Hand-over note after the visit to a small-motor maker

The customer supplies builders of camera gimbals and light robot arms. It wants a compact hollow-shaft joint motor, run on 12 V by the builder's own three-phase driver, and plans 20,000 a year.

**Work**
- Hold 100 g at 30 mm from the axis, in any attitude: 0.03 N m continuously and 0.06 N m for one second.
- Reach 4,800 rpm unloaded.
- No backlash.
- Take no more than 8 W while holding the rated torque at standstill.
- The reference mount is an aluminium link of 80 x 80 x 3 mm in air of 25 °C. It must also run from -10 to 80 °C, with less torque allowed when hot.

**Room**
- At most 25 mm across, 19 mm high over everything, and 22 g.

**Fits**
- Bracket: M2 screws on an 18 mm circle. Some brackets use four in a square, others two across the middle. Central hole 10.5 mm.
- Load: four M2 screws on an 8 mm circle. On both faces screws enter up to 2 mm.
- Some joints run a 3 mm wire bundle through the axis. Others have a magnetic angle chip on the axis, 4.2 mm beyond the mounting face; it needs a magnet 0.5 to 1 mm away.
- The customer's sensor cover centres on a 21 mm diameter, 1 mm high.
- Builders solder on three 28 AWG leads, 0.8 mm over the insulation. These may not stand above the mounting face.

**The customer's shop**
It turns and assembles small motors. The thinnest wire guide on its winders is 0.6 mm across, and it has no bench for threading loose wires by hand.

**Money**
Works cost should stay under €15, with no more than €60,000 for new tooling.

**Design reasoning**

**What the joint has to hold**

The payload asks for 0.1 kg x 9.81 x 0.03 m = 0.029 N m, which matches the rated torque. A joint spends most of its life holding, so heat at standstill matters more than shaft power. With the axis upright, the same payload tilts the rotor with 0.029 N m.

**Direct drive, with the rotor outside**

A small geared motor would make this torque with less current, but its teeth bring backlash. I drive the load directly.

That leaves inside or outside rotor. With this stator's yoke, slots and pole shoes, 4.4 mm deep together, an inner rotor at the full 25 mm has its air gap at radius 8.0. An outer rotor of only 22 mm has it at 9.3. Torque for a given length goes roughly with radius squared, so the inner rotor gives (8.0/9.3)² = 74%. The outer rotor wins.

Using all 25 mm would scale the mass to about 20.7 x (25/22)² = 26.7 g, over the limit. I stay at 22 mm.

**One bearing inside the winding**

Two 5 x 8 x 2.5 mm shielded bearings sit in a tube through the stator, the lower one inside the stack and the upper one above it. The lower one ends 6.6 mm above the output face, and the stack begins at 3.3. Putting that bearing below the stack would raise everything else by 3.3 mm, to 20.15 mm, which is too high.

Their centres are 6.45 mm apart, so the tilting load puts 0.029/0.00645 = 4.5 N on each. A 3 N axial preload removes their play. It also exceeds the roughly 1.1 N weight of payload and rotor.

**Magnetic circuit**

Twelve teeth face fourteen magnets across a 0.2 mm gap. The magnets are N45SH arcs, 3.4 wide, 0.8 thick and 6.35 long. Behind them is a mild steel drum with a 0.8 mm wall. Aluminium would be lighter but would not close the flux.

At 4,800 rpm the core sees 7 x 80 = 560 Hz, so it is seventeen sheets of 0.35 mm M270-35A, 5.95 mm high. That is 340,000 sheets a year, which justifies a progressive die. One die makes both kinds: the first sheet of each stack has holes where the others have pegs, so the stack ends flat. Thick strip can make the die count one sheet fewer. A stack drawn for sixteen would then have fifteen and lose about 8.1 W at rated torque, over the limit; mine still has sixteen.

**A winding the machine can reach**

The slot mouth is 1.0 mm, or 0.8 with 0.1 mm of epoxy on each side. The 0.6 mm guide therefore has 0.1 mm on either side. Each tooth gets 29 turns in layers of 12, 9, 6 and 2. The layers step back from the root and leave a lane of 0.8 mm between neighbouring coils.

The copper is 0.2 mm. Between two terminals lie eight coils of 0.51 m and their links, about 4.25 m: 4.25 x 0.0172/0.0314 = 2.33 ohm. I estimate 1.21 A rms for 0.03 N m and 2.54 A for 0.06 N m. A stack of only sixteen sheets needs 1.29 and 2.70 A, at 2.24 ohm.

With those sixteen the peak needs 1.22 x 2.70 x 2.24 = 7.4 V cold, and all 12 V at about 180 °C. With 34 turns of 0.18 mm copper it would need 9.0 V cold and all 12 V at 105 °C, which a winding hot from rated load soon passes. Those turns on seventeen sheets would also stop at about 4,700 rpm. The price is more current from the driver.

The enamel is class 180, as one phase may pass 155 °C during the peak, and it still solders without stripping.

**Getting the heat into the link**

At 1.21 A the copper loses 1.5 x 1.21² x 2.33 = 5.1 W cold. The path is stack, tube, flange, bracket. I estimate 9.7 K/W to air with the reference link. The winding then settles near 88 °C with a loss of 6.5 W, or near 95 °C with 7.2 W if the stack has only sixteen sheets. At some 10 W/m²K the link's faces then reach 25 + 7.2/(10 x 0.0128) = 81 °C, which burns a hand. The link needs a hot-surface label and the builder a warning. Neither is in the model yet, and the customer must still say whether so hot a link is acceptable.

This is why the flange and tube are one piece of aluminium 6061. A separate tube would add a joint to the heat path and another error to a 0.2 mm gap. Both bearing seats and the stator's seat are turned in one chucking.

**Turned from bar, not cast**

The base and the rotor cap with its hollow shaft could be die cast. Their seats would still need turning, and two casting dies would compete with the sheet die for the tooling money. Both are turned and milled from bar, then anodised.

The cap's shaft has a 3.5 mm bore for the wire bundle. Fourteen notches in its rim space the magnets, so the magnets need no spacing fixture. At 4,800 rpm a 0.13 g magnet pulls outward with only about 0.3 N, against the drum.

**Threads that stop a long screw**

Six M2 threads in the base serve both bracket patterns, and four in the cap take the load. All are tapped 2.6 mm deep, with full thread down to 2 mm. Each ends inside its narrower core hole, so a screw that is too long jams before it reaches the winding.

**Terminals without loose wires**

Leads pushed through a hole in the flange would need the hand bench that this shop lacks. Instead, a moulded PPS carrier sits on the stack and holds three pins. The phase leads are wrapped and soldered there before stator and base meet. When the stator is bonded on, the pins rise through a window, and a 0.4 mm terminal board is laid over them.

The board lies in a pocket 1 mm deep. Its solder stays 0.3 mm under the mounting face. A lead's insulation fits on the pocket floor but not on the board, so the builder strips it back to the board's edge. The bracket must grip the leads. No wire crosses the running gap.

**The angle magnet**

A 9.5 x 5 x 3 mm ring, magnetised across its diameter, tops the shaft. It ends 3.5 mm beyond the mounting face, 0.7 mm from the chip, and clears the bracket's hole by 0.5 mm all round.

**Order of assembly**

1. Stack, coat and wind the core; fit the carrier.
2. Bond the bearings into the base, then the stator onto its tube.
3. Fit and solder the board.
4. Bond drum and cap, then seven magnets of one polarity, then the seven between them.
5. Lay the shim on the shaft and guide the rotor in with a fixture, against the magnets' pull.
6. Bond the upper inner ring and the collar under the preload, then the ring magnet.

Bonding saves screws and height, but the motor cannot be opened. Service means replacement.

**Check against the brief**

- Size: met, 22 mm across and 16.85 mm high.
- Mass: met, 20.7 g.
- Backlash: met; there are no gears and the bearings are preloaded.
- 0.03 N m continuous, holding 100 g at 30 mm: to be tested. Thick strip can make the die count only sixteen sheets; the winding then runs at about 95 °C, and its wire is class 180. At standstill one phase can also carry twice the mean loss and run hotter than the rest.
- 0.06 N m for one second: to be tested. With sixteen sheets the peak loses 1.5 x 2.70² x 2.24 = 24.5 W cold and about 34 W hot. The 1.7 g of copper takes 0.64 J/K, so the second adds at most 34/0.64 = 53 K. From 95 °C that ends at 148 °C, and 12 V drives the peak up to about 180 °C. One phase can take twice the mean loss, though, and pass 155 °C, or even 200 °C if the teeth draw off no heat in that second. That phase must be tested from rated heat, with its solder and the class 155 epoxy under it.
- 4,800 rpm: to be tested. At an estimated 461 rpm/V, 12 V gives about 5,500.
- 8 W: to be tested. About 6.5 W with seventeen sheets, about 7.2 W with sixteen. The loss must be measured, since both are estimates.
- -10 to 80 °C: to be tested. In 80 °C air the driver must hold the torque to about 0.02 N m, to keep the winding under 120 °C, and give no full peak while the winding is above 95 °C.
- Screw patterns and 2 mm screw entry: met on both faces.
- Wire bundle: met, 3.5 mm bore.
- Angle chip: distance met at 0.7 mm; its signal is to be tested. A chip on the axis blocks the wires, so a joint has one or the other.
- Cover: met, 21 mm by 1 mm, if its rim has a gap where the leads cross it.
- Central hole of 10.5 mm: met, 0.5 mm clear of the ring magnet all round.
- Leads: met if stripped as described and pressed through the molten solder onto the pad; resting on the solder, a 0.4 mm bare end would stand 0.1 mm above the face. Bare ends lie only 0.15 mm under the face, so the bracket needs a relief or an insulating film there.
- Wire guide: to be tested. It has 0.1 mm on each side at nominal sizes, which uneven epoxy could use up.
- No threading bench: met for the phase leads, which are soldered on the carrier's pins before the base goes on. The star point is open: its three loose ends have to be twisted, soldered and slipped into a sleeve. The customer must say whether the shop can do that; if not, the carrier needs a fourth pin to join them.
- €15 and €60,000: not costed. Turned bodies, one sheet die, one small mould and bonded joints serve them, but quotes for parts, tools and assembly time must settle both before release.

Other trade-offs: a link of 40 x 40 x 2 mm, at the same 10 W/m²K and with the winding at 120 °C, carries only about 0.018 N m continuously, and a plastic link also needs less current. There is no brake or temperature sensor, and the running gap is open to dust. Rated torque in 80 °C air, with sixteen sheets, would heat the winding to about 80 + 9.7 x 8.8 = 165 °C. The data sheet, still to be written, must therefore require the driver to measure the winding's resistance cold, to work out its temperature from the rise, and to cut the current back at 120 °C. Only a one-second peak that starts at 95 °C or less may pass that limit. Started at 120 °C, it would lose about 37 W and could take one phase to 120 + 2 x 37/0.64 = 236 °C, where the solder melts.

design.py (build123d, millimetres) builds the pieces and their assembly, and ends with product, the parts list, where each made piece names the folder of its shop programs. Its other words: bodies: what moves as one, the first standing still; joins: how the copies of a body hold; joints: a tree, each at 0 in the pose drawn; cables: drawn only; order: each copy with the way it comes from, and how far; show: about six seconds of the product at work; stands: false if it is held, hung or bolted down; mounted: what a wall, door or bench holds; part_of: the larger machine; in_place: wound, tied or threaded where it sits; yearly: how many are made in a year; spec: the ratings, loads, sizes and flows of such a product; drives: what moves each axis; tools: tool points with their payload.

FILE: design.py
"""Joint motor: three phases, 12 teeth, 14 poles, outer rotor, hollow shaft. It stands on its output face."""
from math import cos, radians, sin, sqrt, tan

from build123d import *


# Envelope
MOTOR_D = 22
MOTOR_H = 16.85
FACE_Z = 13.35  # mounting face of the base, over the output face
RUNNING_GAP = 0.4  # between base and drum
EDGE = 0.15  # broken edges
LEAD_IN = 0.3
BOND_PLAY = 0.02  # on the diameter of a bonded seat

# ISO metric thread M2, in both mounting faces. It ends inside its core hole: a screw that is too long stops before the winding
THREAD_D = 2
THREAD_PITCH = 0.4
THREAD_MOUTH_D = 2.4
THREAD_L = 2  # full thread, as far as a screw may enter
TAP_L = THREAD_L + 1.5 * THREAD_PITCH  # with the lead of the bottoming tap
CORE_D = THREAD_D - THREAD_PITCH
CORE_L = 3.5  # drilled through flange and hub
THREAD_BOSS_H = 3  # metal under each mounting face at the threads

# Ball bearing MR85ZZ
BEARING_BORE = 5
BEARING_D = 8
BEARING_W = 2.5
INNER_RING_D = 6
OUTER_RING_BORE = 7.3
SHIELD_GAP = 0.05
SHIELD_SET_BACK = 0.15

# Stator sheets. The die counts them by the strip's measured thickness, so that the pressed stack is never over its drawn height
TEETH = 12
SHEETS = 17  # with the end sheet; thick strip may leave 16
SHEET_T = 0.35
STACK_H = SHEETS * SHEET_T
STACK_Z = 3.3
STACK_TOP = STACK_Z + STACK_H
STATOR_D = 18.4
STATOR_BORE = 9.6
STATOR_FLAT = 4.6  # from the axis; clocks the stack
TOOTH_W = 1.6
TOOTH_ROOT = 5.6  # from the axis
TOOTH_SHOE = 8.6  # from the axis to the back of the pole shoe
SLOT_MOUTH = 1  # 0.8 when coated, for the winder's needle of 0.6
SLOT_R = 0.1  # left by the punch in the slots' corners, which are drawn sharp
TOOTH_PITCH = 360 / TEETH
INTERLOCKS = 4  # half-sheared pegs that nest in the next sheet
INTERLOCK_CIRCLE = 11.2  # inside the first turn
INTERLOCK_D = 0.5
INTERLOCK_H = 0.2
EPOXY_T = 0.1
UPPER_BARE_D = 9.8  # the epoxy runs in under the terminal carrier
LOWER_BARE_D = 10.7  # and stops clear of the rotor's hub

# Winding: 29 turns a tooth of 0.2 copper, needle-wound. The layers step back from the root, so that a lane as wide as
# the coated mouth stays open down the middle of each slot. The ends are pressed to a gauge of 0.82
WIRE_D = 0.22  # over the enamel
LAYERS = ((12, 0), (9, 2.5), (6, 6), (2, 9.5))  # turns, and how many wires from the root each layer begins
PHASE_TO_PHASE_OHMS = 2.33  # eight coils of 0.51 m, and their links
LAYER_RISE = WIRE_D * sqrt(3) / 2
COIL_R = (TOOTH_ROOT + TOOTH_SHOE) / 2 + 0.02  # toward the pole shoe, which keeps the lane open
STAR_D = 0.55
STAR_L = 2.5
STAR_R = 8.4  # from the axis, in the slot opposite the pads
SLEEVE_D = 0.95
SLEEVE_L = 3.5

# Base; depths count from the mounting face
FLANGE_T = 3.3
STEP_D = 21  # centres the optional encoder cover
STEP_H = 1
MOUNT_CIRCLE = 18
MOUNT_ANGLES = (0, 45, 135, 180, 225, 315)
RECESS_D = 18  # room for the end turns, under the threads' ends
CHANNEL_D = 15.2  # deeper room for the crossovers and the leads, inside the threads
WEB_T = 2.4  # over the channel, where the terminal carrier stops
TUBE_PLAY = 0.08  # bond gap in the punched bore
TUBE_LEAD_IN = 0.25
TUBE_D = STATOR_BORE - TUBE_PLAY
TUBE_FLAT = STATOR_FLAT - TUBE_PLAY / 2
FOOT_D = 9.6  # of the tube, in the channel
BASE_H = FACE_Z - STACK_Z  # the tube ends flush with the stack
SEAT_D = BEARING_D + BOND_PLAY  # F7, for retaining compound
LAND_D = 7.4  # shoulder between the bearings
UPPER_SEAT = 2.8
POCKET_W = 7.6
POCKET_BACK = 4.35  # from the axis
POCKET_H = STEP_H  # level with the ledge, so that a 28 AWG lead, 0.8 over its insulation, lies under the face
POCKET_R = 1
WINDOW = (7.2, 2.4)  # under the board, for the carrier's block and the leads
WINDOW_Y = -6.05
WINDOW_R = 0.8

# Terminal board. The solder stays 0.3 under the mounting face, and the bare end of a 28 AWG lead 0.15
BOARD_PLAY = 0.1
BOARD_W = POCKET_W - BOARD_PLAY
BOARD_L = 5.5
BOARD_Y = -POCKET_BACK - (BOARD_PLAY + BOARD_L) / 2
BOARD_T = 0.4
BOARD_GLUE = 0.05
PHASES = "UVW"
PAD_PITCH = 2.5
PAD_XS = (-PAD_PITCH, 0, PAD_PITCH)
PAD_R = 0.6
INNER_PAD = (1.3, 1.7)
INNER_PAD_Y = -5.75
OUTER_PAD = (1.5, 2.4)
OUTER_PAD_Y = -8.2
PIN_HOLE_D = 0.9
SOLDER_H = 0.25
BOARD_Z = FACE_Z - POCKET_H + BOARD_GLUE

# Terminal carrier: a ring inside the end turns, and a block with three pins
CARRIER_Z = STACK_TOP + EPOXY_T
RING_H = FACE_Z - WEB_T - CARRIER_Z  # +/-0.05, as it sets the stack's height over the hub
RING_D = 11.3  # the crossovers lie round it
RING_BORE = FOOT_D + 0.1
RING_FLAT = TUBE_FLAT + 0.1
BLOCK = (6.6, 1.5)
BLOCK_H = 0.8
BLOCK_R = 0.6
CARRIER_LEAD_IN = 0.2
PIN_D = 0.6
PIN_L = 2
PIN_Z = CARRIER_Z + RING_H

# Rotor
POLES = 14
AIR_GAP = 0.2
MAGNET_W = 3.4
MAGNET_T = 0.8
MAGNET_L = 6.35
MAGNET_LEAD_IN = 0.2
MAGNET_R = STATOR_D / 2 + AIR_GAP
MAGNET_Z = STACK_Z + (STACK_H - MAGNET_L) / 2  # centred on the stack
DRUM_BORE = 2 * (MAGNET_R + MAGNET_T)
LIP_H = 0.8
DRUM_H = FACE_Z - FLANGE_T - RUNNING_GAP - LIP_H
SPIGOT_PLAY = 0.04  # bond gap, which also takes the aluminium's growth when hot
SPIGOT_D = DRUM_BORE - SPIGOT_PLAY
PLATE_T = 1.4  # 1 under the end turns at their highest build
RIM_BORE = 18.9
RIM_H = 3.9  # the shim's shoulder is as high
NOTCH_W = MAGNET_W + 0.1  # spaces the magnets and takes their torque
OUTPUT_CIRCLE = 8  # in the hub, inside the winding
OUTPUT_HOLES = 4
HUB_FOOT_D = 10.9  # round the threads
HUB_FOOT_H = TAP_L + 0.1
HUB_D = 10.3  # round the ends of their holes
SHOULDER_D = INNER_RING_D
SHAFT_D = BEARING_BORE - BOND_PLAY
RELIEF_D = 4.8  # between the journals, and in the lower journal's glue groove
RELIEF_RAMP = 0.3
GLUE_GROOVE_W = 1
SHAFT_BORE = 3.5
SHAFT_H = 16.65
MOUTH_D = 3.8  # counterbore in the shaft's end
MOUTH_H = 0.4
SHIM_D = INNER_RING_D  # clear of the shield
SHIM_BORE = 5.1  # clear of the corner at the shoulder
SHIM_T = 0.2
LOWER_BEARING_Z = RIM_H + SHIM_T
UPPER_BEARING_Z = FACE_Z - UPPER_SEAT
LOWER_SEAT = LOWER_BEARING_Z + BEARING_W - (FACE_Z - BASE_H)  # from the tube's end
GLUE_GROOVE_Z = LOWER_BEARING_Z + (BEARING_W - GLUE_GROOVE_W) / 2
RELIEFS = ((GLUE_GROOVE_Z, GLUE_GROOVE_Z + GLUE_GROOVE_W), (LOWER_BEARING_Z + BEARING_W, UPPER_BEARING_Z))

# Encoder magnet, and the collar under it
ENCODER_D = 9.5
ENCODER_BORE = 5
ENCODER_H = 3
ENCODER_EDGE_R = 0.3
ENCODER_Z = MOTOR_H - ENCODER_H
ENCODER_SEAT_D = ENCODER_BORE - 0.1  # leaves the sintered ring 0.05 to 0.15 of play
COLLAR_D = 7
COLLAR_NOSE = 0.2  # bears on the inner ring alone
COLLAR_Z = UPPER_BEARING_Z + BEARING_W
COLLAR_H = ENCODER_Z - COLLAR_Z
FINE_EDGE = 0.1

UP = (Align.CENTER, Align.CENTER, Align.MIN)


def polar(r, angle):
    return r * cos(radians(angle)), r * sin(radians(angle))


MOUNT_HOLES = [polar(MOUNT_CIRCLE / 2, a) for a in MOUNT_ANGLES]
PIN_PLACES = [(x, INNER_PAD_Y) for x in PAD_XS]
OUTPUT_PLACES = [polar(OUTPUT_CIRCLE / 2, 45 + k * 360 / OUTPUT_HOLES) for k in range(OUTPUT_HOLES)]
INTERLOCK_PLACES = [polar(INTERLOCK_CIRCLE / 2, 45 + k * 360 / INTERLOCKS) for k in range(INTERLOCKS)]
TOOTH_ANGLES = [(k + 0.5) * TOOTH_PITCH for k in range(TEETH)]
POLE_ANGLES = [k * 360 / POLES for k in range(POLES)]


def corners(sketch, *places):
    """The sketch's vertices that lie nearest to these places."""
    return [sketch.vertices().sort_by_distance(place)[0] for place in places]


def blind_thread():
    """The room of one M2 hole, from its mouth at the origin downward."""
    mouth, thread, core = THREAD_MOUTH_D / 2, THREAD_D / 2, CORE_D / 2
    with BuildPart() as hole:
        with BuildSketch(Plane.XZ):
            Polygon((0, 0), (0, -CORE_L), (core, -CORE_L), (core, -TAP_L), (thread, -TAP_L), (thread, thread - mouth),
                    (mouth, 0), align=None)
        revolve(axis=Axis.Z)
    return hole.part


def flatted_bore(d, flat):
    """A bore with a flat toward +y."""
    with BuildSketch() as bore:
        Circle(d / 2)
        split(bisect_by=Plane.XZ.offset(-flat))
    return bore.sketch


def make_base():
    """Flange and bearing tube in one; the origin is the middle of the mounting face."""
    rim, step, tube, seat, land = MOTOR_D / 2, STEP_D / 2, TUBE_D / 2, SEAT_D / 2, LAND_D / 2
    with BuildPart() as base:
        with BuildSketch(Plane.XZ) as section:
            Polygon((seat, 0), (seat, -UPPER_SEAT), (land, -UPPER_SEAT), (land, LOWER_SEAT - BASE_H),
                    (seat, LOWER_SEAT - BASE_H), (seat, -BASE_H), (tube, -BASE_H), (tube, -FLANGE_T), (rim, -FLANGE_T),
                    (rim, -STEP_H), (step, -STEP_H), (step, 0), align=None)
            chamfer(corners(section, (step, 0), (rim, -STEP_H), (rim, -FLANGE_T), (seat, 0)), EDGE)
            chamfer(corners(section, (seat, -BASE_H), (tube, -BASE_H)), TUBE_LEAD_IN)
        revolve(axis=Axis.Z)
        # Recess and channel over the end turns
        for d, depth in ((RECESS_D, THREAD_BOSS_H), (CHANNEL_D, WEB_T)):
            with BuildSketch(Plane.XY.offset(-FLANGE_T)):
                Circle(d / 2)
                Circle(FOOT_D / 2, mode=Mode.SUBTRACT)
            extrude(amount=FLANGE_T - depth, mode=Mode.SUBTRACT)
        # Flat that clocks the stack and the carrier
        with BuildSketch(Plane.XY.offset(-BASE_H)):
            Circle(RING_D / 2)
            split(bisect_by=Plane.XZ.offset(-TUBE_FLAT), keep=Keep.BOTTOM)
        extrude(amount=BASE_H - WEB_T, mode=Mode.SUBTRACT)
        # Pocket for the terminal board, which runs out at the edge of the face
        with BuildSketch():
            with Locations((0, -POCKET_BACK)):
                RectangleRounded(POCKET_W, rim, POCKET_R, align=(Align.CENTER, Align.MAX))
        extrude(amount=-POCKET_H, mode=Mode.SUBTRACT)
        # Window from the pocket into the channel
        with BuildSketch():
            with Locations((0, WINDOW_Y)):
                RectangleRounded(*WINDOW, WINDOW_R)
        extrude(amount=-THREAD_BOSS_H, mode=Mode.SUBTRACT)
        with Locations(*MOUNT_HOLES):
            add(blind_thread(), mode=Mode.SUBTRACT)
    return base.part


def slot_outline(coat=0):
    """Corners of the slot that lies along +x, inside a coat of that thickness."""
    half = radians(TOOTH_PITCH / 2)
    root, flank, shoe, mouth = TOOTH_ROOT + coat, TOOTH_W / 2 + coat, TOOTH_SHOE - coat, SLOT_MOUTH / 2 - coat
    side = [(r * cos(half) + flank * sin(half), r * sin(half) - flank * cos(half)) for r in (root, shoe)]
    side += [(shoe / cos(half) - mouth * tan(half), mouth), (STATOR_D / 2 + SHEET_T, mouth)]
    return [(root / cos(half), 0), *[(x, -y) for x, y in side], *side[::-1]]


def tooth_star(coat=0):
    """The stator's outline without its bore."""
    with BuildSketch() as slot:
        Polygon(*slot_outline(coat), align=None)
    with BuildSketch() as star:
        Circle(STATOR_D / 2)
        with PolarLocations(0, TEETH):
            add(slot.sketch, mode=Mode.SUBTRACT)
    return star.sketch


def sheet_outline():
    with BuildSketch() as outline:
        add(tooth_star())
        add(flatted_bore(STATOR_BORE, STATOR_FLAT), mode=Mode.SUBTRACT)
    return outline.sketch


def make_stator_sheet():
    """One lamination, pegs up"""
    with BuildPart() as sheet:
        extrude(sheet_outline(), amount=SHEET_T)
        with Locations(*INTERLOCK_PLACES):
            Cylinder(INTERLOCK_D / 2, SHEET_T + INTERLOCK_H, align=UP)
            Cylinder(INTERLOCK_D / 2, INTERLOCK_H, align=UP, mode=Mode.SUBTRACT)
    return sheet.part


def make_end_sheet():
    """The stack's first lamination: its holes take the next one's pegs, so that the stack ends flat"""
    with BuildPart() as sheet:
        extrude(sheet_outline(), amount=SHEET_T)
        with Locations(*INTERLOCK_PLACES):
            Hole(INTERLOCK_D / 2)
    return sheet.part


def make_slot_insulation():
    """Epoxy on the slots and ends of the stack, unbroken under the winding; pole faces and bore stay bare"""
    with BuildPart() as epoxy:
        with BuildSketch(Plane.XY.offset(-EPOXY_T)):
            add(tooth_star(EPOXY_T))
            Circle(UPPER_BARE_D / 2, mode=Mode.SUBTRACT)
        extrude(amount=STACK_H + 2 * EPOXY_T)
        extrude(tooth_star(), amount=STACK_H, mode=Mode.SUBTRACT)
        Cylinder(LOWER_BARE_D / 2, 2 * EPOXY_T, mode=Mode.SUBTRACT)
    return epoxy.part


def make_coil():
    """The varnished turns round one tooth, which lies along x, each in its cell of the packing"""
    wide, high, long = TOOTH_W + 2 * EPOXY_T, STACK_H + 2 * EPOXY_T, LAYERS[0][0] * WIRE_D
    with BuildSketch() as bundle:
        for layer, (turns, start) in enumerate(LAYERS):
            with Locations(((start + turns / 2) * WIRE_D - long / 2, WIRE_D / 2 + layer * LAYER_RISE)), GridLocations(WIRE_D, 0, turns, 1):
                RegularPolygon(WIRE_D / 2, 6, major_radius=False, rotation=30)
        Rectangle(long, WIRE_D)
        split(bisect_by=Plane.XZ, keep=Keep.BOTTOM)
    with BuildPart() as coil:
        side = Plane((0, wide / 2, high / 2)) * bundle.sketch
        end = Plane((0, wide / 2, high / 2), x_dir=(1, 0, 0), z_dir=(0, -1, 0)) * bundle.sketch
        extrude(side, amount=-high / 2)
        revolve(side, Axis((0, wide / 2, high / 2), (1, 0, 0)), 90)
        extrude(end, amount=wide / 2)
        mirror(about=Plane.XZ)
        mirror(about=Plane.XY)
    return coil.part


def make_star_point():
    """The three phase ends, twisted and soldered"""
    with BuildPart() as splice:
        Cylinder((STAR_D - BOND_PLAY) / 2, STAR_L, align=UP)
    return splice.part


def make_star_sleeve():
    """Heat-shrink tube as shrunk"""
    with BuildPart() as sleeve:
        Cylinder(SLEEVE_D / 2, SLEEVE_L, align=UP)
        Hole(STAR_D / 2)
    return sleeve.part


def make_terminal_carrier():
    """The ring backs the crossovers and spaces the stack from the flange; the block holds the pins"""
    with BuildPart() as carrier:
        with BuildSketch():
            Circle(RING_D / 2)
            add(flatted_bore(RING_BORE, RING_FLAT), mode=Mode.SUBTRACT)
        extrude(amount=RING_H)
        foot, top = (carrier.faces().sort_by(Axis.Z)[k] for k in (0, -1))
        chamfer(top.inner_wires()[0].edges(), FINE_EDGE)
        chamfer(foot.outer_wire().edges(), FINE_EDGE)
        with BuildSketch(Plane.XY.offset(RING_H)):
            with Locations((0, INNER_PAD_Y)):
                RectangleRounded(*BLOCK, BLOCK_R)
        extrude(amount=BLOCK_H)
        chamfer(carrier.edges().group_by(Axis.Z)[-1], CARRIER_LEAD_IN)
        with Locations(*[(x, y, RING_H) for x, y in PIN_PLACES]):
            Cylinder(PIN_D / 2, BLOCK_H, align=UP, mode=Mode.SUBTRACT)
    return carrier.part


def make_terminal_pin():
    """A phase's lead is wrapped round it over the block, and soldered"""
    with BuildPart() as pin:
        Cylinder(PIN_D / 2, PIN_L, align=UP)
        chamfer(pin.edges().group_by(Axis.Z)[-1], FINE_EDGE)
    return pin.part


def board_outline():
    """The origin is the motor's axis."""
    with BuildSketch() as outline:
        with Locations((0, BOARD_Y)):
            RectangleRounded(BOARD_W, BOARD_L, POCKET_R)
    return outline.sketch


def make_terminal_board():
    with BuildPart() as board:
        extrude(board_outline(), amount=BOARD_T)
        with Locations(*PIN_PLACES):
            Hole(PIN_HOLE_D / 2)
    return board.part


def solder_dome(pad):
    with BuildPart() as dome:
        with BuildSketch():
            RectangleRounded(*pad, PAD_R)
        extrude(amount=SOLDER_H)
        fillet(dome.edges().group_by(Axis.Z)[-1], 0.9 * SOLDER_H)
    return dome.part


def make_winding_joint():
    """Covers the inner pad, and fills its hole round the pin."""
    with BuildPart() as joint:
        add(solder_dome(INNER_PAD))
        with BuildSketch():
            Circle(PIN_HOLE_D / 2)
        extrude(amount=-BOARD_T)
        with Locations((0, 0, PIN_Z - BOARD_Z - BOARD_T)):
            Cylinder(PIN_D / 2, PIN_L, align=UP, mode=Mode.SUBTRACT)
    return joint.part


def make_tinned_pad():
    return solder_dome(OUTER_PAD)


def make_bearing_outer():
    """Outer ring, with balls, cage and shields as one solid"""
    with BuildPart() as ring:
        Cylinder(BEARING_D / 2, BEARING_W, align=UP)
        chamfer(ring.edges().filter_by(GeomType.CIRCLE), FINE_EDGE)
        with Locations((0, 0, 0), (0, 0, BEARING_W)):
            Cylinder(OUTER_RING_BORE / 2, 2 * SHIELD_SET_BACK, mode=Mode.SUBTRACT)
        Hole(INNER_RING_D / 2 + SHIELD_GAP)
    return ring.part


def make_bearing_inner():
    """Inner ring"""
    with BuildPart() as ring:
        Cylinder(INNER_RING_D / 2, BEARING_W, align=UP)
        Hole(BEARING_BORE / 2)
        chamfer(ring.edges().filter_by(GeomType.CIRCLE).group_by(SortBy.RADIUS)[0], FINE_EDGE)
    return ring.part


def relief_outline(low, high):
    """Radius and height of the corners of a relief in the shaft, from below."""
    return [(SHAFT_D / 2, low), (RELIEF_D / 2, low + RELIEF_RAMP), (RELIEF_D / 2, high - RELIEF_RAMP), (SHAFT_D / 2, high)]


def magnet_notch():
    """The room of the notch that lies along +x, with a lead-in on each flank."""
    flank = [(NOTCH_W / 2, MAGNET_Z), (NOTCH_W / 2, RIM_H - EDGE), (NOTCH_W / 2 + EDGE, RIM_H)]
    with BuildPart() as notch:
        with BuildSketch(Plane.YZ.offset(STATOR_D / 2)):
            Polygon(*flank, *[(-y, z) for y, z in flank[::-1]], align=None)
        extrude(amount=(MOTOR_D - STATOR_D) / 2)
    return notch.part


def make_rotor_cap():
    """Output plate and hollow shaft in one; the origin is the middle of the output face."""
    lip, spigot, shaft, seat, bore, mouth = (d / 2 for d in (MOTOR_D, SPIGOT_D, SHAFT_D, ENCODER_SEAT_D, SHAFT_BORE, MOUTH_D))
    with BuildPart() as cap:
        with BuildSketch(Plane.XZ) as section:
            Polygon((bore, 0), (lip, 0), (lip, LIP_H), (spigot, LIP_H), (spigot, RIM_H), (shaft, RIM_H),
                    *relief_outline(*RELIEFS[0]), *relief_outline(*RELIEFS[1]), (shaft, ENCODER_Z), (seat, ENCODER_Z + FINE_EDGE),
                    (seat, SHAFT_H - LEAD_IN), (seat - EDGE, SHAFT_H), (mouth, SHAFT_H), (mouth, SHAFT_H - MOUTH_H),
                    (bore, SHAFT_H - MOUTH_H), align=None)
            chamfer(corners(section, (lip, 0), (spigot, RIM_H), (bore, 0)), LEAD_IN)
            chamfer(corners(section, (lip, LIP_H)), EDGE)
        revolve(axis=Axis.Z)
        # Well for the end turns, inside the rim, which steps up to the hub and the shim's shoulder
        for d, floor in ((SHOULDER_D, THREAD_BOSS_H), (HUB_D, HUB_FOOT_H), (HUB_FOOT_D, PLATE_T)):
            with BuildSketch(Plane.XY.offset(floor)):
                Circle(RIM_BORE / 2)
                Circle(d / 2, mode=Mode.SUBTRACT)
            extrude(amount=RIM_H - floor, mode=Mode.SUBTRACT)
        # Notches in which the magnets stand
        with PolarLocations(0, POLES):
            add(magnet_notch(), mode=Mode.SUBTRACT)
        # Threads for the load
        with Locations(*[Pos(x, y) * Rot(180, 0, 0) for x, y in OUTPUT_PLACES]):
            add(blind_thread(), mode=Mode.SUBTRACT)
    return cap.part


def make_rotor_drum():
    """The steel ring that closes the magnets' flux."""
    with BuildPart() as drum:
        Cylinder(MOTOR_D / 2, DRUM_H, align=UP)
        Hole(DRUM_BORE / 2)
        chamfer(drum.edges().filter_by(GeomType.CIRCLE), EDGE)
    return drum.part


def make_drive_magnet():
    """An arc with parallel sides, about the motor's axis; both polarities have this shape"""
    with BuildPart() as magnet:
        with BuildSketch():
            Circle((DRUM_BORE - BOND_PLAY) / 2)
            Circle(MAGNET_R, mode=Mode.SUBTRACT)
            Rectangle(MOTOR_D, MAGNET_W, align=(Align.MIN, Align.CENTER), mode=Mode.INTERSECT)
        extrude(amount=MAGNET_L)
        chamfer(magnet.edges().filter_by(Axis.Z), FINE_EDGE)
        with BuildSketch(Plane.YZ) as face:
            Rectangle(MAGNET_W, MAGNET_L, align=(Align.CENTER, Align.MIN))
            chamfer(face.vertices(), MAGNET_LEAD_IN)
        extrude(amount=MOTOR_D, mode=Mode.INTERSECT)
    return magnet.part


def make_shim():
    """Between the cap's shoulder and the lower inner ring"""
    with BuildPart() as shim:
        Cylinder(SHIM_D / 2, SHIM_T, align=UP)
        Hole(SHIM_BORE / 2)
    return shim.part


def make_collar():
    """Bonded under a preload of 3 N; keeps the rotor in and seats the encoder magnet"""
    with BuildPart() as collar:
        Cylinder(INNER_RING_D / 2, COLLAR_NOSE, align=UP)
        with Locations((0, 0, COLLAR_NOSE)):
            Cylinder(COLLAR_D / 2, COLLAR_H - COLLAR_NOSE, align=UP)
        Hole(BEARING_BORE / 2)
        rims = collar.edges().filter_by(GeomType.CIRCLE).group_by(SortBy.RADIUS)
        chamfer(rims[0] + rims[-1], FINE_EDGE)
    return collar.part


def make_encoder_magnet():
    bore, rim = ENCODER_BORE / 2, ENCODER_D / 2
    with BuildPart() as ring:
        with BuildSketch(Plane.XZ) as section:
            Polygon((bore, 0), (rim, 0), (rim, ENCODER_H), (bore, ENCODER_H), align=None)
            fillet(corners(section, (rim, 0), (rim, ENCODER_H)), ENCODER_EDGE_R)
            fillet(corners(section, (bore, 0), (bore, ENCODER_H)), EDGE)
        revolve(axis=Axis.Z)
    return ring.part


# Ways of the magnet wire outside the coils: all lie on the base's side of the stack, varnished to the coils and the carrier
STAR_Z = STACK_TOP - SLEEVE_L
LAYER_TOPS = [STACK_TOP + EPOXY_T + WIRE_D + k * LAYER_RISE for k in range(len(LAYERS))]
WIRE_BEND_R = 3 * WIRE_D
LINK_R = 5.8  # over the yoke, out of the needle's way
WIRE_END_R = 6.57  # on the second layer
CROSSOVER_R = (RING_D + WIRE_D) / 2
RISER_Y = INNER_PAD_Y - PIN_D / 2 - WIRE_BEND_R  # where the leads rise in front of the block
WRAP_Z = PIN_Z + BLOCK_H + 0.35
# Teeth of each phase in the order that the current takes, from the pad to the star point. Seen from the pole face,
# U and V go round them clockwise, anticlockwise, clockwise, anticlockwise, and W the other way: A a b B C c a A B b c C
PHASE_TEETH = {"U": (225, 195, 15, 45), "V": (255, 285, 105, 75), "W": (315, 345, 165, 135)}


def wire(*stations):
    return {"d": WIRE_D, "finish": "copper", "through": [["stator", list(at), list(way)] for at, way in stations]}


def on_circle(r, angle, z, sense):
    return (*polar(r, angle), z), (*polar(sense, angle + 90), 0)


def link(first, second):
    """From a coil to its neighbour."""
    sense, z = 1 if second > first else -1, LAYER_TOPS[0] - WIRE_D / 2
    return wire(on_circle(LINK_R, first + 8 * sense, z, sense), on_circle(LINK_R, second - 8 * sense, z, sense))


def crossover(first, level):
    """Half way round the carrier's ring to the opposite pair; the lowest lies on the coils, the others on it."""
    z = LAYER_TOPS[0] + (level + 0.6) * WIRE_D
    return wire(on_circle(WIRE_END_R - WIRE_D, first, LAYER_TOPS[1], 1), *[on_circle(CROSSOVER_R, first + a, z, 1) for a in range(20, 180, 20)],
                on_circle(WIRE_END_R - WIRE_D, first + 180, LAYER_TOPS[1], 1))


def lead(first, x):
    """From the first coil's crown, up the front of the block, to its pin."""
    crown, riser = Vector(*polar(COIL_R + WIRE_D / 2, first), LAYER_TOPS[2]), Vector(x, RISER_Y, LAYER_TOPS[2])
    way = (riser - crown).normalized()
    return wire((crown, way), (riser - way * WIRE_BEND_R + (0, 0, WIRE_D / 2), way), ((x, RISER_Y, WRAP_Z - WIRE_BEND_R), (0, 0, 1)),
                ((x, INNER_PAD_Y - PIN_D / 2, WRAP_Z), (0, 1, 0)))


def star_end(last):
    """From the last coil over the end turns, out along the slot and down into the sleeve."""
    sense, z = 1 if last < 90 else -1, LAYER_TOPS[1] + WIRE_D / 2
    over = [on_circle(WIRE_END_R, 90 - 12 * sense, z, sense)] if abs(last - 90) > TOOTH_PITCH else []
    return wire(on_circle(WIRE_END_R, last, LAYER_TOPS[1], sense), *over, ((0, STAR_R - WIRE_BEND_R, z), (0, 1, 0)),
                ((0, STAR_R, STACK_TOP), (0, 0, -1)), ((0, STAR_R, STAR_Z + (SLEEVE_L + STAR_L) / 2), (0, 0, -1)))


def copies(name, count):
    return [f"{name}-{k + 1}" for k in range(count)]


def m2_threads(places, depth):
    return [{"male": False, "d": THREAD_D, "pitch": THREAD_PITCH, "from": [x, y, 0], "to": [x, y, depth]} for x, y in places]


if __name__ == "__main__":
    sheet, coil, magnet = make_stator_sheet(), make_coil(), make_drive_magnet()
    outer_ring, inner_ring = make_bearing_outer(), make_bearing_inner()
    pin, winding_joint, tinned_pad = make_terminal_pin(), make_winding_joint(), make_tinned_pad()
    assembly = Compound(children=[
        Location((0, 0, FACE_Z)) * make_base(),  # Base-1
        Location((0, 0, STACK_Z + SHEET_T), (0, 180, 0)) * make_end_sheet(),  # End sheet-1
        *[Location((0, 0, STACK_Z + (k + 1) * SHEET_T), (0, 180, 0)) * sheet for k in range(1, SHEETS)],  # Stator sheet
        Location((0, 0, STACK_Z)) * make_slot_insulation(),  # Slot insulation-1
        *[Location((*polar(COIL_R, a), STACK_Z + STACK_H / 2), (0, 0, a)) * coil for a in TOOTH_ANGLES],  # Coil
        Location((0, STAR_R, STAR_Z + (SLEEVE_L - STAR_L) / 2)) * make_star_point(),  # Star point-1
        Location((0, STAR_R, STAR_Z)) * make_star_sleeve(),  # Star sleeve-1
        Location((0, 0, CARRIER_Z)) * make_terminal_carrier(),  # Terminal carrier-1
        *[Location((x, y, PIN_Z)) * pin for x, y in PIN_PLACES],  # Terminal pin
        Location((0, 0, BOARD_Z)) * make_terminal_board(),  # Terminal board-1
        *[Location((x, y, BOARD_Z + BOARD_T)) * winding_joint for x, y in PIN_PLACES],  # Winding joint
        *[Location((x, OUTER_PAD_Y, BOARD_Z + BOARD_T)) * tinned_pad for x in PAD_XS],  # Tinned pad
        *[Location((0, 0, z)) * outer_ring for z in (LOWER_BEARING_Z, UPPER_BEARING_Z)],  # Bearing outer
        *[Location((0, 0, z)) * inner_ring for z in (LOWER_BEARING_Z, UPPER_BEARING_Z)],  # Bearing inner
        Location((0, 0, 0)) * make_rotor_cap(),  # Rotor cap-1
        Location((0, 0, LIP_H)) * make_rotor_drum(),  # Rotor drum-1
        *[Location((0, 0, MAGNET_Z), (0, 0, a)) * magnet for a in POLE_ANGLES[0::2]],  # Drive magnet
        *[Location((0, 0, MAGNET_Z), (0, 0, a)) * magnet for a in POLE_ANGLES[1::2]],  # Drive magnet south
        Location((0, 0, RIM_H)) * make_shim(),  # Shim-1
        Location((0, 0, COLLAR_Z)) * make_collar(),  # Collar-1
        Location((0, 0, ENCODER_Z)) * make_encoder_magnet(),  # Encoder magnet-1
    ])

SHEET_COPIES, COIL_COPIES = copies("Stator sheet", SHEETS - 1), copies("Coil", TEETH)
NORTH_COPIES, SOUTH_COPIES = copies("Drive magnet", POLES // 2), copies("Drive magnet south", POLES // 2)
MAGNET_COPIES = NORTH_COPIES + SOUTH_COPIES
PIN_COPIES, JOINT_COPIES = copies("Terminal pin", len(PHASES)), copies("Winding joint", len(PHASES))
SOLDER_COPIES = JOINT_COPIES + copies("Tinned pad", len(PHASES))
BEARING = "ball bearing MR85ZZ 5 x 8 x 2.5"
ARC_MAGNET = "neodymium arc magnet N45SH, R10.2 x R9.4 x 3.4 x 6.35, thickness +0/-0.03, nickel-plated, 150 C, magnetised through"
FROM_ABOVE, FROM_BELOW = [0, 0, 1], [0, 0, -1]

product = {
    "name": "Hollow-shaft joint motor",
    "yearly": 20000,
    "part_of": "robot joint or gimbal",
    "stands": False,
    "mounted": ["Base-1"],
    "pieces": {
        "Base": {"folder": "base", "material": "aluminium 6061-T6", "finish": "#2a2c31 anodised",
                 "threads": m2_threads(MOUNT_HOLES, -THREAD_L)},
        # Strip to EN 10106, as the mill sells it: annealed, and with a C5 insulating film on both faces
        "Stator sheet": {"folder": "stator_sheet", "material": "electrical steel M270-35A", "finish": "steel"},
        "End sheet": {"folder": "end_sheet", "material": "electrical steel M270-35A", "finish": "steel"},
        "Slot insulation": {"bought": "epoxy resin coating powder, class F, fused on 0.1 thick", "material": "epoxy resin",
                            "finish": "#4f7a45 plastic", "grams": 0.14},
        # Only the wire is bought: the maker winds each phase in one length on the coated stack
        "Coil": {"bought": "enamelled copper magnet wire 0.2, solderable, class 180, 0.51 m in 29 turns, 1.2 A 0.4 W", "material": "copper",
                 "finish": "copper", "grams": 0.15},
        "Star point": {"bought": "solder SAC305, on the twisted wire ends", "material": "tin", "finish": "tin", "grams": 0.004},
        "Star sleeve": {"bought": "heat-shrink tube 1.2/0.5, PVDF, 175 C", "material": "PVDF", "finish": "black plastic", "grams": 0.003},
        "Terminal carrier": {"folder": "terminal_carrier", "material": "PPS-GF40", "finish": "black plastic"},
        "Terminal pin": {"bought": "coil-former terminal pin 0.6 x 2, knurled foot, tinned phosphor bronze", "material": "phosphor bronze",
                         "finish": "tin", "grams": 0.005},
        "Terminal board": {"folder": "terminal_board", "material": "FR4", "finish": "#111114 plastic"},
        "Winding joint": {"bought": "solder SAC305, round the pin", "material": "tin", "finish": "tin", "grams": 0.004},
        "Tinned pad": {"bought": "solder SAC305, ready for the lead", "material": "tin", "finish": "tin", "grams": 0.005},
        "Bearing outer": {"bought": BEARING, "material": "bearing steel 100Cr6", "finish": "steel", "grams": 0.26},
        "Bearing inner": {"bought": BEARING, "material": "bearing steel 100Cr6", "finish": "steel", "grams": 0.14},
        "Rotor cap": {"folder": "rotor_cap", "material": "aluminium 6061-T6", "finish": "#2a2c31 anodised",
                      "threads": m2_threads(OUTPUT_PLACES, THREAD_L)},
        # The paint is a black electrocoat
        "Rotor drum": {"folder": "rotor_drum", "material": "mild steel S235", "finish": "#2a2c31 paint"},
        "Drive magnet": {"bought": f"{ARC_MAGNET}, north inward", "material": "neodymium", "finish": "nickel", "grams": 0.13},
        "Drive magnet south": {"bought": f"{ARC_MAGNET}, south inward, marked", "material": "neodymium", "finish": "nickel", "grams": 0.13},
        "Shim": {"bought": "shim washer 5.1 x 6 x 0.2, brass", "material": "brass C260", "finish": "brass", "grams": 0.013},
        "Collar": {"folder": "collar", "material": "stainless steel 303", "finish": "stainless steel"},
        "Encoder magnet": {"bought": "neodymium ring magnet N35H 9.5 x 5 x 3, +/-0.05, magnetised across, nickel-plated, 120 C",
                           "material": "neodymium", "finish": "nickel", "grams": 1.15},
    },
    "bodies": {
        "stator": ["Base-1"],
        "rotor": ["Rotor cap-1", "Rotor drum-1", *MAGNET_COPIES, "Shim-1", "Bearing inner-1", "Bearing inner-2",
                  "Collar-1", "Encoder magnet-1"],
    },
    "joins": [
        # The sheets hold each other by their pegs, and the stack is bonded on the tube as one
        *[[name, "Base-1", "glue"] for name in SHEET_COPIES],
        # The epoxy is fused to every sheet
        ["Slot insulation-1", "End sheet-1", "glue"],
        ["Slot insulation-1", SHEET_COPIES[-1], "glue"],
        *[[name, "Slot insulation-1", "tie"] for name in COIL_COPIES],
        # The sleeve is shrunk on the splice, and the winding's varnish fixes both in the slot
        ["Star sleeve-1", "Star point-1", "glue"],
        ["Star sleeve-1", "Coil-3", "glue"],
        ["Terminal carrier-1", "Slot insulation-1", "glue"],
        *[["Terminal carrier-1", name, "overmould"] for name in PIN_COPIES],
        *[[joint, name, "solder"] for joint, name in zip(JOINT_COPIES, PIN_COPIES)],
        ["Terminal board-1", "Base-1", "glue"],
        *[[name, "Terminal board-1", "solder"] for name in SOLDER_COPIES],
        ["Bearing outer-1", "Base-1", "glue"],
        ["Bearing outer-2", "Base-1", "glue"],
        ["Rotor drum-1", "Rotor cap-1", "glue"],
        *[[name, "Rotor drum-1", "glue"] for name in MAGNET_COPIES],
        *[[name, "Rotor cap-1", "glue"] for name in ("Bearing inner-1", "Bearing inner-2", "Collar-1", "Encoder magnet-1")],
    ],
    "joints": [{"name": "output", "type": "hinge", "on": "stator", "moves": "rotor", "at": [0, 0, STACK_Z + STACK_H / 2], "axis": [0, 0, 1]}],
    # Rated: 1.2 A rms at 800 rpm, on a bracket that cools like an aluminium plate of 80 x 80 x 3 in air of 25 C.
    # Peak: 2.5 A rms for a second, which 12 V drives while the winding is under 180 C.
    "drives": [{"joint": "output", "by": ["Coil-1", "Drive magnet-1"], "rated": 0.03, "peak": 0.06, "speed": 4800, "brake": False}],
    "tools": [{"on": "Rotor cap-1", "at": [0, 0, 0], "payload_kg": 0.1}],
    # One rail: the host's three-phase bridge, 12 V, up to 1.3 A rms rated and 2.7 A rms peak, on the outer pads U, V and W.
    # Each phase: outer pad, track, inner pad, pin, lead, two coils, crossover, two coils, star point.
    # The host reads the encoder magnet, limits the current and stops the motor; there is no brake, sensor or fan.
    # Its bracket has a hole of 10.5 for that magnet and a relief or insulating film over the pads, and grips the three leads.
    "cables": [cable for level, (teeth, x) in enumerate(zip(PHASE_TEETH.values(), PAD_XS)) for cable in (
        lead(teeth[0], x), link(*teeth[:2]), crossover(teeth[1], level), link(*teeth[2:]), star_end(teeth[3]))],
    "order": [
        {"group": "star splice", "steps": [
            {"put": ["Star point-1"]},
            {"put": ["Star sleeve-1"], "from": FROM_BELOW, "travel": 5},
        ]},
        {"group": "pinned carrier", "steps": [
            {"put": PIN_COPIES},
            {"put": ["Terminal carrier-1"], "in_place": "poured"},
        ]},
        {"group": "wound stator", "steps": [
            # The die stacks the sheets as it blanks them, and begins each stack with a pierced end sheet
            {"put": ["End sheet-1"]},
            *[{"put": [name], "from": FROM_ABOVE, "travel": 5} for name in SHEET_COPIES],
            # The powder is fused on the hot stack
            {"put": ["Slot insulation-1"], "in_place": "poured"},
            # Needle-wound on a flatted arbor, whose collar takes the crossovers' tension until the carrier's ring replaces it
            *[{"put": [name], "in_place": "wound"} for name in COIL_COPIES],
            {"put": ["@star splice"], "from": FROM_ABOVE, "travel": 8},
            # The leads are wrapped on the pins and soldered; then the winding is pressed to its gauge, varnished and flash-tested
            {"put": ["@pinned carrier"], "from": FROM_ABOVE, "travel": 6},
        ]},
        {"group": "bell", "steps": [
            {"put": ["Rotor cap-1"]},
            {"put": ["Rotor drum-1"], "from": FROM_ABOVE, "travel": 18},
            # North in every other notch, and then south between them, where the pull of the two neighbours is even
            {"put": NORTH_COPIES, "from": FROM_ABOVE, "travel": 16},
            {"put": SOUTH_COPIES, "from": FROM_ABOVE, "travel": 16},
            {"put": ["Shim-1"], "from": FROM_ABOVE, "travel": 16},
        ]},
        {"put": ["Base-1"]},
        {"put": ["Bearing outer-1", "Bearing inner-1"], "from": FROM_BELOW, "travel": 8},
        {"put": ["Bearing outer-2", "Bearing inner-2"], "from": FROM_ABOVE, "travel": 8},
        {"put": ["@wound stator"], "from": FROM_BELOW, "travel": 12},
        {"put": ["Terminal board-1"], "from": FROM_ABOVE, "travel": 6},
        # Soldered with an iron
        {"put": SOLDER_COPIES, "in_place": "poured"},
        # Only the lower journal's groove carries adhesive, and it enters no ring but its own; the upper journal passes dry
        {"put": ["@bell"], "from": FROM_BELOW, "travel": 18},
        # Adhesive is wicked into the upper inner ring from outside, and cures together with the collar's under the 3 N of preload
        {"put": ["Collar-1"], "from": FROM_ABOVE, "travel": 8},
        {"put": ["Encoder magnet-1"], "from": FROM_ABOVE, "travel": 8},
    ],
    "show": [
        {"move": {"output": 90}, "seconds": 1},
        {"move": {"output": -90}, "seconds": 1.5},
        {"move": {"output": 0}, "seconds": 1},
        {"move": {"output": 720}, "seconds": 2.5, "steady": True},
    ],
    "spec": {
        "size": [MOTOR_D, MOTOR_D, MOTOR_H], "grams": 20.7, "volts": 12, "watts": 8,
        "mates": [["Base-1", "M2"], ["Base-1", f"PCD {MOUNT_CIRCLE}"], ["Rotor cap-1", "M2"], ["Rotor cap-1", f"PCD {OUTPUT_CIRCLE}"]],
        "loads": [{"joint": "output", "newton_metres": 0.06}],
    },
}
